We want a dial thermometer for barbecue lids, with a probe that goes through the lid, for new grills and as a spare. Cooks need to see the air temperature without opening up, from slow smoking at about 160 °F to searing at 700 °F, and it has to survive flare-ups to 800 °F. Nothing to charge or top up, and nothing that could leak onto food. With the probe in a test bath it should be within 25 °F. People read it from about 1.5 m and up to 40° off square.

It fits through one hole of 8.5 to 10 mm, in lids 0.8 to 3 mm thick, flat or gently domed (600 mm radius or more). The owner fits it without tools, and will tighten it as hard as fingers can, say 2.5 N m. Keep it under 85 mm across, 16 mm proud of the lid, 45 mm deep inside and 120 g. It stays out in the rain and down to -20 °C; lids reach about 250 °C. Someone will lean on the face with 150 N, and tongs will knock the probe's tip sideways with 50 N.

We'll make 100,000 a year. It's a mid-priced product, so cost counts, but it has to look decent on a good grill. We're a sheet metal press shop with some small lathes, so anything that senses heat has to be bought in. Assembly is at hand benches, with time for one quick accuracy setting per unit, not several.

# The design

## What the fire and the owner ask

The air is at up to 427 °C (800 °F) while the lid is near 250 °C. The sensing element must therefore sit well inside, and little heat may run from it to the lid. Three loads size the structure:

- **Tightening:** 2.5 N m on an M8 thread pulls 2.5 / (0.2 × 0.008) = 1,560 N.
- **Face:** 150 N on the window.
- **Probe:** 50 N sideways at the tip.

With one setting per unit, the span must come right from the bought element, and only the zero is set at the bench.

## Layout

| Choice | Taken | Rejected, and why |
|---|---|---|
| Sensing | Bimetal helix at the stem's tip, turning the pointer directly | A bimetal coil behind the dial sits at lid temperature: 427 - 250 = 177 K, or 319 °F, low. A filled bulb holds fluid that can leak, and usually needs gears. |
| Case | Drawn sheet, 0.8 mm | Cast stainless with 2.5 mm walls: a 76 mm back alone is 90 g. Glass, nut and washer add 34 g, which passes 120 g. |
| Seat on the lid | Rim touches first, middle 1.3 mm higher | With a flat back, a 600 mm dome lifts the rim by (35.8² - 4.05²) / 1,200 = 1.05 mm. |
| Closing the head | Bezel's rim rolled under the case | M3 screws find only 0.8 / 0.5 = 1.6 threads in the sheet. |

## Turning the pointer without gears

The ribbon is 0.15 x 1 mm, wound to a 3 mm bore. Its 10.25 free turns give 102 mm of working length. With a specific curvature of 25.3 millionths per kelvin it turns 25.3e-6 × 102 / 0.15 = 0.0172 rad/K, or 0.55° per °F. The ribbon cannot curl freely across its width, which I estimate adds 5%, so 0.58°.

At that rate 140 to 800 °F would take 383° and overrun itself. The 39% nickel layer starts to grow above 400 °F and slows the turn, so the scale fits in 290°. The price is crowded marks at the top.

The coil opens as it heats, from 3.3 to about 3.62 mm outside. Its welds hold one side, so all 0.32 mm goes to the other. In the 4.4 mm bore that leaves 0.55 - 0.32 = 0.23 mm, less 0.025 mm of play on the pilots and 0.05 mm at the plug's nose.

## A thin stem that survives tongs

The stem is 5 x 0.3 mm tube. A 0.5 mm wall would have 7.1 mm² of section instead of 4.4, a 60% better path for heat to the lid. The worst bending is where the tube leaves the bushing, 29 mm from the tip: 50 × 29 / 4.9 mm³ = about 300 MPa. Annealed 304 would bend; quarter-hard tube, which yields at 515 MPa cold, holds, but its yield at 427 °C has to be confirmed. The tube runs right through the bushing and is welded at its top, so no weld softens the stressed section.

## Clamping by the middle, resting on the rim

An M8 bushing passes the 8.5 mm hole and takes a stock washer and wing nut. On a 3 mm lid 6 mm of thread stays in the nut. The nut pulls the case's middle down while the rim rests on the lid, so the case acts as the spring that keeps the nut tight.

If the nut is overtightened, the middle lands on the lid after 1.3 mm. The pointer stands 1.8 mm above the dial and its hub 1.5 mm. Even if the dial did not sink at all, 0.5 and 0.2 mm would remain. At -20 °C the shortened helix takes 0.16 mm of each, and tolerances can use up the hub's last 0.04 mm. The dial's 1.8 mm hole must therefore grow to about 2.4 mm, so that the hub's 1.7 mm end can dip into it.

## Seeing the scale, keeping rain out

The longest ticks end at 20 mm radius, 6.4 mm below the bezel's lip. The window's radius is 26.4 mm, so all the ticks show up to 45° off square. Figures printed well outside them would be partly hidden on the near side.

A silicone gasket under the 64 x 2 mm glass is squeezed from 3.6 to 2.9 mm (19%). It also clamps the dial. A 1.2 mm vent under the head stops heat from building pressure.

## Pieces and how they are made

| Piece | Material | Process | What that asks of the shape |
|---|---|---|---|
| Case | Stainless 304, 0.8 mm | Blank, draw, restrike, pierce, trim | Sloping walls, dial peg half sheared |
| Bezel | Stainless 304, 0.5 mm | Blank, draw, pierce, trim, brush | Skirt opens 8° toward its mouth |
| Dial | Aluminium 3003-H14, 0.5 mm | Dish, coin, pierce, paint | Marks on the flat floor only |
| Pointer | Aluminium 3003-H14, 0.3 mm | Stamp, paint | Metal left beside the hole |
| Hub | Nickel silver | Turn, stake on a mandrel | A neck to stake |
| Gasket | Silicone | Compression mould | Parting at the underside, away from the beads |
| Bushing, arbor | Stainless 304 | Turn from bar or wire | One set-up each |
| Guide | Brass C360 | Turn, knurl | Short bearing |
| Stem | Stainless 304, hard-drawn | Saw from tube | Plain ends |
| End plug | Stainless 304 | Cold head in two blows | No undercuts |
| Shaft | Stainless 304, hard-drawn | Cut wire, turn the pin | Shoulder for the hub |

The helix is bought wound, stabilised and checked. Toughened glass, washer and wing nut are bought too.

## One setting, in a bath

1. Weld the bushing into the case and the stem into the bushing.
2. Weld arbor to shaft, and the helix to plug and arbor.
3. Feed this element up the stem and weld the tip shut. All welding is then done before paint, rubber or glass arrive.
4. Press the guide in from above. Lay in the dial, its notch on the case's peg.
5. Stake the hub to the pointer. With the stem in a bath of known temperature, press the hub on at that reading.
6. Add gasket, glass and bezel, and roll the rim under. Add washer and nut.

Pressing the hub takes an estimated 50 to 85 N. The shaft's foot hangs 0.4 mm clear and lands in the plug, so the helix is spared. A 1.2 mm shaft buckles at π² × 193,000 × 0.102 / 43.4² = 103 N; a 1 mm one would at 50 N.

## Check against the brief

| Target | Verdict |
|---|---|
| 160 to 700 °F, survives 800 °F | Scale runs 140 to 800 °F; life at 800 °F to be tested |
| Within 25 °F in a bath | To be tested; estimated worst error 17 °F up to 700 °F, near 550 °F; at 800 °F it may read up to 60 °F low |
| Readable at 1.5 m | To be tested |
| Visible 40° off square | Ticks met, 45°; to be tested for the printed figures |
| No power, no fluid | Met |
| Under 85 mm across, 16 proud, 45 deep | Met: 76, 14.0 and 40.5 mm |
| Under 120 g | Met, about 100 g |
| Hole, lid thickness, domes, no tools | Met: 8 mm bushing, 6 mm of thread at 3 mm, seats by the rim down to 500 mm radius |
| 2.5 N m | Pointer not yet shown free: 0.04 mm left at the hub at -20 °C, before tolerances, so the dial's hole must grow; the case's small permanent set to be tested |
| 150 N on the face | To be tested; over a 20 mm patch the glass sees about 42 MPa, against 120 MPa for toughened glass |
| 50 N on the tip | Hard-drawn tube holds cold, at about 300 of 515 MPa; its hot yield, and bushing and case with the nut fully tight, to be tested |
| Rain, -20 °C, 250 °C head | To be tested, paint and gasket above all |
| 100,000 a year, press shop, one setting | One setting: met. Presswork and turning suit the shop; who does the plug's heading, the gasket's moulding and the welding is still to be settled |
| Mid-priced, decent on a good grill | Not costed; looks to be judged on a sample |

Weak spots still open:

- **Reads low in a lid.** The short stem still loses heat. I estimate 11 to 19% of the difference between air and lid: 24 to 41 °F at 700 °F over a 250 °C lid. The stem must use more of the 45 mm allowed, then be measured in a lid.
- **Hot clearance.** The coil lengthens and lifts the pointer by 12.8 × (10.25 / 9.31 - 1) = 1.3 mm at 880 °F. The hub is then some 0.1 mm from the glass, so glass and bezel must rise about 0.5 mm.
- **Parallax.** At 40° the 1.8 mm gap can shift a reading by about 8 °F low on the scale, and by about 33 °F near 700 °F, where the marks crowd and the heat has lifted the pointer. Spreading them needs a helix that turns evenly to 700 °F, and less per degree than this one does low down, so that the scale still fits.
- **Scale.** Ticks step by 10 °F only up to 550 °F; from there to 700 °F they divide each 50 °F into four or three. The coined ticks are white on white, so black figures and marks still have to be printed, registered by the notch.
- **Gasket.** Silicone takes a set if the head stays near 250 °C. A grade must be chosen by the squeeze it keeps there.
- **Other lids.** On domes tighter than 500 mm radius the middle seats first and the rim stands off. On barrel lids the rim touches at two places only, and hard tightening warps the head.

design.py (build123d, millimetres) builds the pieces and their assembly, and ends with product, the parts list, where each made piece names the folder of its shop programs. Its other words: bodies: what moves as one, the first standing still; joins: how the copies of a body hold; joints: a tree, each at 0 in the pose drawn; holds_by: the pair that keeps a setting, or hand, or load; flexible: thin and springy; order: each copy with the way it comes from, and how far; show: about six seconds of the product at work; stands: false if it is held, hung or bolted down; mounted: what a wall, door or bench holds; set: formed after fitting; comes_out: pulls right out; flexes: a piece that bends as the hinge; part_of: the larger machine; yearly: how many are made in a year; spec: the ratings, loads, sizes and flows of such a product; tolerances: datums, sizes and fits that matter, by piece.

FILE: design.py
"""Barbecue lid thermometer, 140 to 800 F: a bimetal helix in the stem turns the pointer directly."""
from math import radians, tan

from build123d import *


# Heights count from the bezel's rim, which stands on the barbecue's lid.
SHEET = 0.5  # bezel and dial
BEND = 1  # inside radius of their bends
OUTER = BEND + SHEET

# Bezel
BEZEL_R = 38.1  # where skirt and rim would meet without their bend
SHOULDER_R, SHOULDER_Z, SHOULDER_BEND = 36.8, 9.3, 2
CREST_R, CREST_Z = 30.4, 14.4
WINDOW_R, WINDOW_Z = 26.4, 12
LIP = 0.5  # from the window's edge to the corner of the inner band
RIM_R, RIM_BEND = 35.8, 0.5  # rim, rolled in under the case's flange

# Window and gasket
GLASS_D, GLASS_T = 64, 2
GLASS_Z = WINDOW_Z - SHEET - GLASS_T
GASKET_T, SQUEEZE = 3.6, 0.7  # free height over the beads, and what the rolled rim takes off it: 250 N at 40 Shore A
GASKET_R, GASKET_WALL, GASKET_H = 27.6, 1.5, 4.4
BEAD, SEAL_R = 1, 30.9  # radius of the two beads, and the circle of the outer one
LEDGE_Z = GLASS_Z - GASKET_T + SQUEEZE

# Dial
DIAL_Z, DIAL_R = 5.6, 26.3
FLARE = 30  # degrees that its wall leans out
BRIM_R, BRIM_Z = 30.2, LEDGE_Z + SHEET  # its brim lies on the case's ledge, under the gasket
PEG_D, PEG_H, PEG_R = 1.6, 0.45, 29.5  # a peg, half sheared from the ledge, keys it by a notch in the brim
NOTCH_PLAY = 0.1
REBATE_R = BRIM_R + 0.2  # the gasket steps over the brim, which centres it
DIAL_HOLE = 1.8
RING_R, RING_W = 17.7, 0.4
CELSIUS_R = 17.1  # the inner ticks run inward from here
LONG, BOLD, FINE = (1.6, 2.3, 0.4), (1, 1.7, 0.4), (1, 1.7, 0.3)  # ticks: inner length, outer length, width
TICK_DEPTH = 0.15
# Ticks at 140, 170, 200, 250 ... 800 F: degrees clockwise from the pointer's rest, kind, and spaces up to the next.
SCALE = [(35, LONG, 3), (52, LONG, 3), (69, LONG, 5), (98.5, LONG, 5), (128, LONG, 5),
         (157.5, LONG, 5), (185.5, LONG, 5), (211.5, LONG, 5), (235, LONG, 5), (256, LONG, 4),
         (275, LONG, 3), (291, BOLD, 3), (304, LONG, 2), (315, BOLD, 2), (325, LONG, 1)]
FULL_SCALE = SCALE[-1][0]

# Case: the nut pulls at its middle, and its cone and deep outer wall carry that to the rim.
CASE_T = 0.8  # also the inside radius of its bends
WELL_Z = 1.3  # the rim seats first, on domes down to R500; an overtight nut lands this face on the lid while the pointer is still free
WELL_R, CONE_R, FLOOR_Z, CONE_BEND = 7, 17, 4.8, 20
CUP_R = 26.6  # centres the dial
LEDGE_R, FOOT_R, FLANGE_R = 34.3, 35.3, 37  # its flange lies flat on the rolled rim
WELL_TOP, FLANGE_Z = WELL_Z + CASE_T, SHEET + CASE_T
VENT_D, VENT_R = 1.2, 23  # lets the head breathe and drain, out of the rain

# Stem
STEM_D, STEM_WALL, STEM_REACH = 5, 0.3, 40.5  # hard-drawn tube, thin so that little heat runs off to the lid
STEM_BORE = STEM_D - 2 * STEM_WALL

# Bushing and guide
THREAD, PITCH = 8, 1.25  # M8, for a lid hole of 8.5 to 10, which the full diameter centres
THREAD_Z, THREAD_TOP, THREAD_CHAMFER = -11.5, 0.1, 0.8  # 6 mm of thread stay in the nut on a lid of 3 mm
COLLAR_D, COLLAR_H = 13, 2.4  # lies inside the case, and is welded round its edge, clear of the thread
BORE, CHAMFER = STEM_D + 0.05, 0.3  # the stem runs right through, and is welded at the top
CASE_HOLE, BUSHING_TOP = THREAD + 0.1, WELL_TOP + COLLAR_H
GUIDE_D, GUIDE_L, GUIDE_MOUTH = STEM_BORE + 0.03, 2.5, 3  # its shank is knurled, and drawn plain
GUIDE_HEAD_D, GUIDE_HEAD_H = 5.5, 0.4  # the dial, just above, keeps it in

# Helix: its ribbon has a specific curvature of 25.3e-6 / K, and it turns 0.58 degrees per degree F.
# Its 39% nickel layer starts to grow above 400 F, which crowds the top of the scale.
# It is right-handed with the high-expansion layer inside, so heat opens it, off its pilots, and turns its top clockwise.
RIBBON_T, RIBBON_W = 0.15, 1
HELIX_BORE, HELIX_PITCH = 3, 1.25  # leaves room in the stem for the hot coil, which opens away from its welds
FREE_TURNS, LAP = 10.25, 0.2  # turns from weld to weld, and beyond each weld
HELIX_H = (FREE_TURNS + 2 * LAP) * HELIX_PITCH
PILOT_D, PILOT_L = HELIX_BORE - 0.05, 2 * HELIX_PITCH  # the plug's post below and the arbor above

# Plug
PLUG_HEAD, PLUG_NOSE, NOSE_D = 1, 1, STEM_BORE - 0.1  # its nose enters the tube
PLUG_HOLLOW = 1.6  # steadies the shaft's foot
STEM_L = STEM_REACH - PLUG_HEAD + BUSHING_TOP
POST_Z = PLUG_HEAD + PLUG_NOSE - STEM_REACH
HELIX_Z, ARBOR_Z = POST_Z + RIBBON_W / 2, POST_Z + HELIX_H + RIBBON_W - PILOT_L

# Pointer, hub and shaft
POINTER_Z, POINTER_T = 7.4, 0.3
POINTER_L, WAIST_L, NEEDLE_W = 18.5, 12.5, 0.5
TAIL_L, TAIL_W = 3.6, 2.4
HUB_D, HUB_HEAD, HUB_BORE = 1.9, 0.4, 0.6
HUB_NECK, STAKE_D, STAKE_H = 1.2, 1.7, 0.3  # staked under the pointer, on a mandrel that sizes the bore
SHAFT_D = 1.2  # stays straight while the hub is pressed on
GUIDE_HOLE, ARBOR_HOLE = SHAFT_D + 0.15, SHAFT_D + 0.05
PIN_D, PIN_L, PIN_TIP, PIN_LEAD = HUB_BORE + 0.01, 1, 0.45, 0.3  # the hub is pressed on from above, down to the shoulder
END_GAP = 0.4  # the foot hangs clear, and lands in the plug while the hub is pressed on
SHAFT_Z = POST_Z + END_GAP
SHAFT_L = POINTER_Z - STAKE_H - SHAFT_Z  # up to the shoulder

# Bought fixings
WASHER_D, WASHER_HOLE, WASHER_T = 16, 8.4, 1.6  # ISO 7089 M8
NUT_SPAN, NUT_H, NUT_WING = 39, 20, 2.8  # M8 wing nut, German form
NUT_BOSS, NUT_NOSE, NUT_DEEP = 16, 13, 10
WASHER_Z = WELL_Z - WASHER_T  # as packed; the lid goes in between washer and rim

ON_FLOOR = (Align.CENTER, Align.CENTER, Align.MIN)


def skirt_r(z):
    return BEZEL_R + (SHOULDER_R - BEZEL_R) * z / SHOULDER_Z


def flared(r, z, top):
    return r + (top - z) * tan(radians(FLARE)), top


# Upper faces of the pressings, from the middle outward: corners (r, z), and the radius at each bend.
BEZEL_FACE = ([(WINDOW_R, WINDOW_Z), (WINDOW_R + LIP, WINDOW_Z), (CREST_R, CREST_Z), (SHOULDER_R, SHOULDER_Z),
               (BEZEL_R, 0), (RIM_R, 0)], [BEND, OUTER, SHOULDER_BEND, RIM_BEND + SHEET])
DIAL_FACE = ([(0, DIAL_Z), (DIAL_R, DIAL_Z), flared(DIAL_R, DIAL_Z, BRIM_Z), (BRIM_R, BRIM_Z)], [BEND, OUTER])
CASE_FACE = ([(0, WELL_TOP), (WELL_R, WELL_TOP), (CONE_R, FLOOR_Z), (CUP_R, FLOOR_Z), flared(CUP_R, FLOOR_Z, LEDGE_Z),
              (LEDGE_R, LEDGE_Z), (FOOT_R, FLANGE_Z), (FLANGE_R, FLANGE_Z)],
             [2 * CASE_T, CONE_BEND, CASE_T, 2 * CASE_T, 2 * CASE_T, CASE_T])

POINTER_HALF = [(NEEDLE_W / 2, -POINTER_L, 0.2), (NEEDLE_W / 2, -WAIST_L, 10), (TAIL_W / 2, TAIL_L, 1)]  # x, y, radius
POINTER_OUTLINE = POINTER_HALF + [(-x, y, r) for x, y, r in reversed(POINTER_HALF)]


def pressing(corners, radii, thickness=SHEET):
    """A round piece of sheet under the given face."""
    with BuildPart() as piece:
        with BuildSketch(Plane.XZ):
            with BuildLine():
                FilletPolyline(corners, radius=radii)
                offset(amount=thickness, side=Side.RIGHT)
            make_face()
        revolve(axis=Axis.Z)
    return piece.part


def scale_marks():
    """The ring and its two rows of ticks, as they are coined into the dial."""
    ticks = [(start + (end - start) * k / spaces, FINE if k else kind)
             for (start, kind, spaces), (end, _, _) in zip(SCALE, SCALE[1:] + SCALE[-1:]) for k in range(spaces)]
    with BuildPart() as marks:
        with BuildSketch(Plane.XY.offset(DIAL_Z)):
            Circle(RING_R + RING_W / 2)
            Circle(RING_R - RING_W / 2, mode=Mode.SUBTRACT)
            for angle, (inner, outer, width) in ticks:
                with PolarLocations(RING_R + outer / 2, 1, -90 - angle):
                    Rectangle(outer, width)
                with PolarLocations(CELSIUS_R - inner / 2, 1, -90 - angle):
                    Rectangle(inner, width)
        extrude(amount=-TICK_DEPTH)
    return marks.part


def make_bezel():
    return pressing(*BEZEL_FACE)


def peg(z):
    """The dial's peg on the upper face of the ledge, or the pit that it leaves in the lower one."""
    with BuildPart() as slug, Locations((0, -PEG_R, z)):
        Cylinder(PEG_D / 2, PEG_H, align=ON_FLOOR)
    return slug.part


def make_case():
    with BuildPart() as case:
        add(pressing(*CASE_FACE, CASE_T))
        add(peg(LEDGE_Z))
        add(peg(LEDGE_Z - CASE_T), mode=Mode.SUBTRACT)
        Hole(CASE_HOLE / 2)
        with Locations((0, -VENT_R)):
            Hole(VENT_D / 2)
    return case.part


def make_dial():
    with BuildPart() as dial:
        add(pressing(*DIAL_FACE))
        with BuildSketch(), Locations((0, -BRIM_R)):
            SlotCenterToCenter(2 * (BRIM_R - PEG_R + NOTCH_PLAY), PEG_D + NOTCH_PLAY, rotation=90)
        extrude(amount=BRIM_Z, mode=Mode.SUBTRACT)
        Hole(DIAL_HOLE / 2)
        add(scale_marks(), mode=Mode.SUBTRACT)
    return dial.part


def make_window():
    with BuildPart() as window:
        Cylinder(GLASS_D / 2, GLASS_T, align=ON_FLOOR)
        chamfer(window.edges().filter_by(GeomType.CIRCLE), 0.2)
    return window.part


def make_gasket():
    """Its outer bead seals the window to the case, its inner one clamps the dial's brim, and its wall centres the glass."""
    web, outside = GASKET_T - BEAD, GLASS_D / 2 + GASKET_WALL
    with BuildPart() as gasket:
        with BuildSketch(Plane.XZ) as section:
            Polygon((GASKET_R, SHEET), (REBATE_R, SHEET), (REBATE_R, 0), (outside, 0), (outside, GASKET_H),
                    (GLASS_D / 2, GASKET_H), (GLASS_D / 2, web), (GASKET_R, web), align=None)
            fillet(section.vertices().group_by(Axis.Y)[-1].sort_by(Axis.X)[-1], GASKET_WALL / 2)
            with Locations((GASKET_R + BEAD, web), (SEAL_R, web)):
                Circle(BEAD)
        revolve(axis=Axis.Z)
    return gasket.part


def make_pointer():
    with BuildPart() as pointer:
        with BuildSketch():
            with BuildLine():
                FilletPolyline([c[:2] for c in POINTER_OUTLINE], radius=[c[2] for c in POINTER_OUTLINE], close=True)
            make_face()
            Circle(HUB_NECK / 2, mode=Mode.SUBTRACT)
        extrude(amount=POINTER_T)
    return pointer.part


def make_hub():
    with BuildPart() as hub:
        with Locations((0, 0, POINTER_T)):
            Cylinder(HUB_D / 2, HUB_HEAD, align=ON_FLOOR)
        fillet(hub.edges().sort_by(Axis.Z)[-1], 0.2)
        Cylinder(HUB_NECK / 2, POINTER_T, align=ON_FLOOR)
        with Locations((0, 0, -STAKE_H)):  # the neck's end, staked under the pointer
            Cylinder(STAKE_D / 2, STAKE_H, align=ON_FLOOR)
        Hole(HUB_BORE / 2)
    return hub.part


# Outline (r, z) of the bushing from its tip up to its collar.
BUSHING_OUTLINE = [(THREAD / 2 - THREAD_CHAMFER, THREAD_Z), (THREAD / 2, THREAD_Z + THREAD_CHAMFER), (THREAD / 2, WELL_TOP),
                   (COLLAR_D / 2, WELL_TOP)]


def make_bushing():
    with BuildPart() as bushing:
        with BuildSketch(Plane.XZ):
            Polygon((0, THREAD_Z), *BUSHING_OUTLINE, (COLLAR_D / 2, BUSHING_TOP), (0, BUSHING_TOP), align=None)
        revolve(axis=Axis.Z)
        with Locations(Pos(0, 0, THREAD_Z) * Rot(180, 0, 0)):
            CounterSinkHole(BORE / 2, BORE / 2 + CHAMFER, counter_sink_angle=90)
    return bushing.part


def make_guide():
    with BuildPart() as guide:
        with Locations((0, 0, -GUIDE_L)):
            Cylinder(GUIDE_D / 2, GUIDE_L, align=ON_FLOOR)
        chamfer(guide.edges().sort_by(Axis.Z)[0], CHAMFER)
        Cylinder(GUIDE_HEAD_D / 2, GUIDE_HEAD_H, align=ON_FLOOR)
        with Locations(Pos(0, 0, -GUIDE_L) * Rot(180, 0, 0)):  # the cone finds the shaft's end
            CounterSinkHole(GUIDE_HOLE / 2, GUIDE_MOUTH / 2, counter_sink_angle=90)
    return guide.part


def make_stem():
    with BuildPart() as stem:
        Cylinder(STEM_D / 2, STEM_L, align=ON_FLOOR)
        Hole(STEM_BORE / 2)
    return stem.part


def make_plug():
    with BuildPart() as plug:
        Cylinder(STEM_D / 2, PLUG_HEAD, align=ON_FLOOR)
        chamfer(plug.edges().sort_by(Axis.Z)[0], CHAMFER)
        for d, top in ((NOSE_D, PLUG_NOSE), (PILOT_D, PLUG_NOSE + PILOT_L)):
            Cylinder(d / 2, PLUG_HEAD + top, align=ON_FLOOR)
            chamfer(plug.edges().sort_by(Axis.Z)[-1], CHAMFER)
        with Locations(plug.faces().sort_by(Axis.Z)[-1]):
            Hole(PLUG_HOLLOW / 2, PILOT_L)
    return plug.part


def make_helix():
    with BuildPart() as helix:
        with BuildLine() as path:
            Helix(HELIX_PITCH, HELIX_H, (HELIX_BORE + RIBBON_T) / 2)
        with BuildSketch(Plane(path.line @ 0, x_dir=(1, 0, 0), z_dir=path.line % 0)):
            Rectangle(RIBBON_T, RIBBON_W)
        sweep(is_frenet=True)
    return helix.part


def make_arbor():
    with BuildPart() as arbor:
        Cylinder(PILOT_D / 2, PILOT_L, align=ON_FLOOR)
        chamfer(arbor.edges().sort_by(Axis.Z)[0], CHAMFER)
        Hole(ARBOR_HOLE / 2)
    return arbor.part


# Outline (r, z) of the shaft's pin, from its tip down to the shoulder.
PIN_OUTLINE = [(PIN_TIP / 2, SHAFT_L + PIN_L), (PIN_D / 2, SHAFT_L + PIN_L - PIN_LEAD), (PIN_D / 2, SHAFT_L), (SHAFT_D / 2, SHAFT_L)]


def make_shaft():
    with BuildPart() as shaft:
        with BuildSketch(Plane.XZ):
            Polygon((0, 0), (SHAFT_D / 2, 0), *reversed(PIN_OUTLINE), (0, SHAFT_L + PIN_L), align=None)
        revolve(axis=Axis.Z)
    return shaft.part


def make_washer():
    with BuildPart() as washer:
        Cylinder(WASHER_D / 2, WASHER_T, align=ON_FLOOR)
        Hole(WASHER_HOLE / 2)
    return washer.part


def make_wing_nut():
    with BuildPart() as nut:
        with BuildSketch(Plane.XZ):
            with Locations((NUT_SPAN / 2 - 0.3 * NUT_H, 0.7 * NUT_H)):
                Circle(0.3 * NUT_H)
            with Locations((0.38 * NUT_NOSE, NUT_DEEP / 2)):
                Circle(0.36 * NUT_DEEP)
            make_hull()
        extrude(amount=NUT_WING / 2, both=True)
        fillet(nut.edges().group_by(Axis.Y)[0] + nut.edges().group_by(Axis.Y)[-1], 0.3 * NUT_WING)
        mirror(about=Plane.YZ)
        Cone(NUT_BOSS / 2, NUT_NOSE / 2, NUT_DEEP, align=ON_FLOOR)
        Hole(THREAD / 2)
    return nut.part


def at(z):
    """A place on the axis, z above the bezel's rim."""
    return Pos(0, 0, STEM_REACH + z)


if __name__ == "__main__":
    assembly = Compound(children=[
        at(0) * make_case(),  # Case-1
        at(0) * make_bezel(),  # Bezel-1
        at(0) * make_dial(),  # Dial-1
        at(LEDGE_Z) * make_gasket(),  # Gasket-1
        at(GLASS_Z) * make_window(),  # Window-1
        at(0) * make_bushing(),  # Bushing-1
        at(BUSHING_TOP) * make_guide(),  # Guide-1
        at(PLUG_HEAD - STEM_REACH) * make_stem(),  # Stem-1
        at(-STEM_REACH) * make_plug(),  # Plug-1
        at(HELIX_Z) * make_helix(),  # Helix-1
        at(ARBOR_Z) * make_arbor(),  # Arbor-1
        at(SHAFT_Z) * make_shaft(),  # Shaft-1
        at(POINTER_Z) * make_hub(),  # Hub-1
        at(POINTER_Z) * make_pointer(),  # Pointer-1
        at(WASHER_Z) * make_washer(),  # Washer-1
        at(WASHER_Z) * Rot(180, 0, 0) * make_wing_nut(),  # Wing nut-1
    ])

UP, DOWN = [0, 0, 1], [0, 0, -1]
STAINLESS = {"material": "stainless steel 304", "finish": "stainless steel"}
product = {
    "name": "Barbecue lid thermometer",
    "yearly": 100000,
    "pieces": {
        "Case": {"folder": "case", **STAINLESS},
        "Bezel": {"folder": "bezel", "material": "stainless steel 304", "finish": "brushed stainless steel", "set": True},
        "Dial": {"folder": "dial", "material": "aluminium 3003-H14", "finish": "white paint"},
        "Gasket": {"folder": "gasket", "material": "silicone", "finish": "white silicone"},
        "Window": {"bought": "toughened glass disc 64 x 2", "material": "glass", "finish": "clear", "grams": 16.1},
        "Bushing": {"folder": "bushing", **STAINLESS},
        "Guide": {"folder": "guide", "material": "brass C360", "finish": "brass"},
        "Stem": {"folder": "stem", **STAINLESS},
        "Plug": {"folder": "plug", **STAINLESS},
        # The bimetal mill winds it, stabilises it for 3 hours at 500 C and checks its turn
        "Helix": {"bought": "thermometer bimetal helix, 22Ni-3Cr iron inside, 39Ni iron outside, ribbon 0.15 x 1, bore 3, 10.65 turns right hand, stabilised",
                  "material": "thermostat bimetal", "finish": "steel", "grams": 0.13, "flexible": True},
        "Arbor": {"folder": "arbor", **STAINLESS},
        "Shaft": {"folder": "shaft", **STAINLESS},
        # Nickel silver grows no more than the shaft, so the fit holds when hot
        "Hub": {"folder": "hub", "material": "nickel silver", "finish": "nickel", "set": True},
        "Pointer": {"folder": "pointer", "material": "aluminium 3003-H14", "finish": "#9c1020 paint"},
        "Washer": {"bought": "ISO7089 M8", **STAINLESS},
        "Wing nut": {"bought": "wing nut M8, German form, span 39, stainless A2", **STAINLESS, "grams": 16,
                     "threads": [{"male": False, "d": THREAD, "pitch": PITCH, "from": [0, 0, 0], "to": [0, 0, NUT_DEEP]}]},
    },
    "bodies": {"case": ["Case-1"], "pointer": ["Shaft-1", "Arbor-1", "Hub-1", "Pointer-1"], "nut": ["Wing nut-1"]},
    "joins": [
        ["Bushing-1", "Case-1", "weld"], ["Stem-1", "Bushing-1", "weld"], ["Plug-1", "Stem-1", "weld"],
        ["Helix-1", "Plug-1", "weld"], ["Helix-1", "Arbor-1", "weld"], ["Arbor-1", "Shaft-1", "weld"],
        ["Guide-1", "Stem-1", "press"], ["Hub-1", "Shaft-1", "press"], ["Hub-1", "Pointer-1", "stake"],
        ["Bezel-1", "Case-1", "crimp"],
    ],
    "joints": [
        # Heat curls the helix and so drives this hinge; it has no stops, and its range is about 0 to 880 F
        {"name": "reading", "type": "hinge", "on": "case", "moves": "pointer", "at": [0, 0, STEM_REACH + BUSHING_TOP], "axis": DOWN,
         "range": [-45, 340], "flexes": "Helix-1", "holds_by": "load"},
        {"name": "nut", "type": "screw", "on": "case", "moves": "nut", "at": [0, 0, STEM_REACH], "axis": DOWN, "pitch": PITCH,
         "range": [0, 3600], "comes_out": True},
    ],
    "order": [
        {"put": ["Case-1"]},
        {"put": ["Bushing-1"], "from": UP, "travel": 25},
        {"put": ["Stem-1"], "from": DOWN, "travel": 20},
        {"group": "spindle", "steps": [{"put": ["Shaft-1"]}, {"put": ["Arbor-1"], "from": DOWN, "travel": 20}]},
        {"group": "element", "steps": [{"put": ["Plug-1"]}, {"put": ["Helix-1"], "from": UP, "travel": 5}, {"put": ["@spindle"], "from": UP, "travel": 20}]},
        {"put": ["@element"], "from": DOWN, "travel": 55},
        {"put": ["Guide-1"], "from": UP, "travel": 10},
        {"put": ["Dial-1"], "from": UP, "travel": 10},
        {"group": "hand", "steps": [{"put": ["Pointer-1"]}, {"put": ["Hub-1"], "from": UP, "travel": 5}]},
        {"put": ["@hand"], "from": UP, "travel": 10},  # pressed on at the reading of a bath round the stem
        {"put": ["Gasket-1"], "from": UP, "travel": 10},
        {"put": ["Window-1"], "from": UP, "travel": 10},
        {"put": ["Bezel-1"], "from": UP, "travel": 20},
        {"put": ["Washer-1"], "from": DOWN, "travel": 45},
        {"put": ["Wing nut-1"], "from": DOWN, "travel": 45},
    ],
    "show": [{"move": {"reading": FULL_SCALE}, "seconds": 3}, {"move": {"reading": FULL_SCALE / 2}, "seconds": 1.5},
             {"move": {"reading": 0}, "seconds": 1.5}],
    "stands": False, "mounted": ["Bezel-1"], "part_of": "barbecue lid",
    # The mandrel holds the hub's bore close, so that it always grips the pin
    "tolerances": {"Hub": {"features": [{"at": [0, 0, POINTER_T], "size": [-0.016, 0]}]},
                   "Shaft": {"features": [{"at": [PIN_D / 2, 0, SHAFT_L + PIN_LEAD], "size": "js8"}]}},
    "spec": {"size": [76, 76, 54.5], "grams": 100, "mates": [["Bushing-1", "M8"]],
             "use": "outdoor", "celsius": [-20, 250], "hot": {"Stem-1": 427, "Plug-1": 427, "Helix-1": 427},  # the head; the probe at full scale
             "loads": [{"joint": "nut", "newton_metres": 2.5},  # fingers on the wings
                       {"on": "Window-1", "newtons": 150, "way": DOWN},  # a hand leans on the glass
                       {"on": "Plug-1", "newtons": 50, "way": [1, 0, 0]}]},  # tongs knock the tip
}
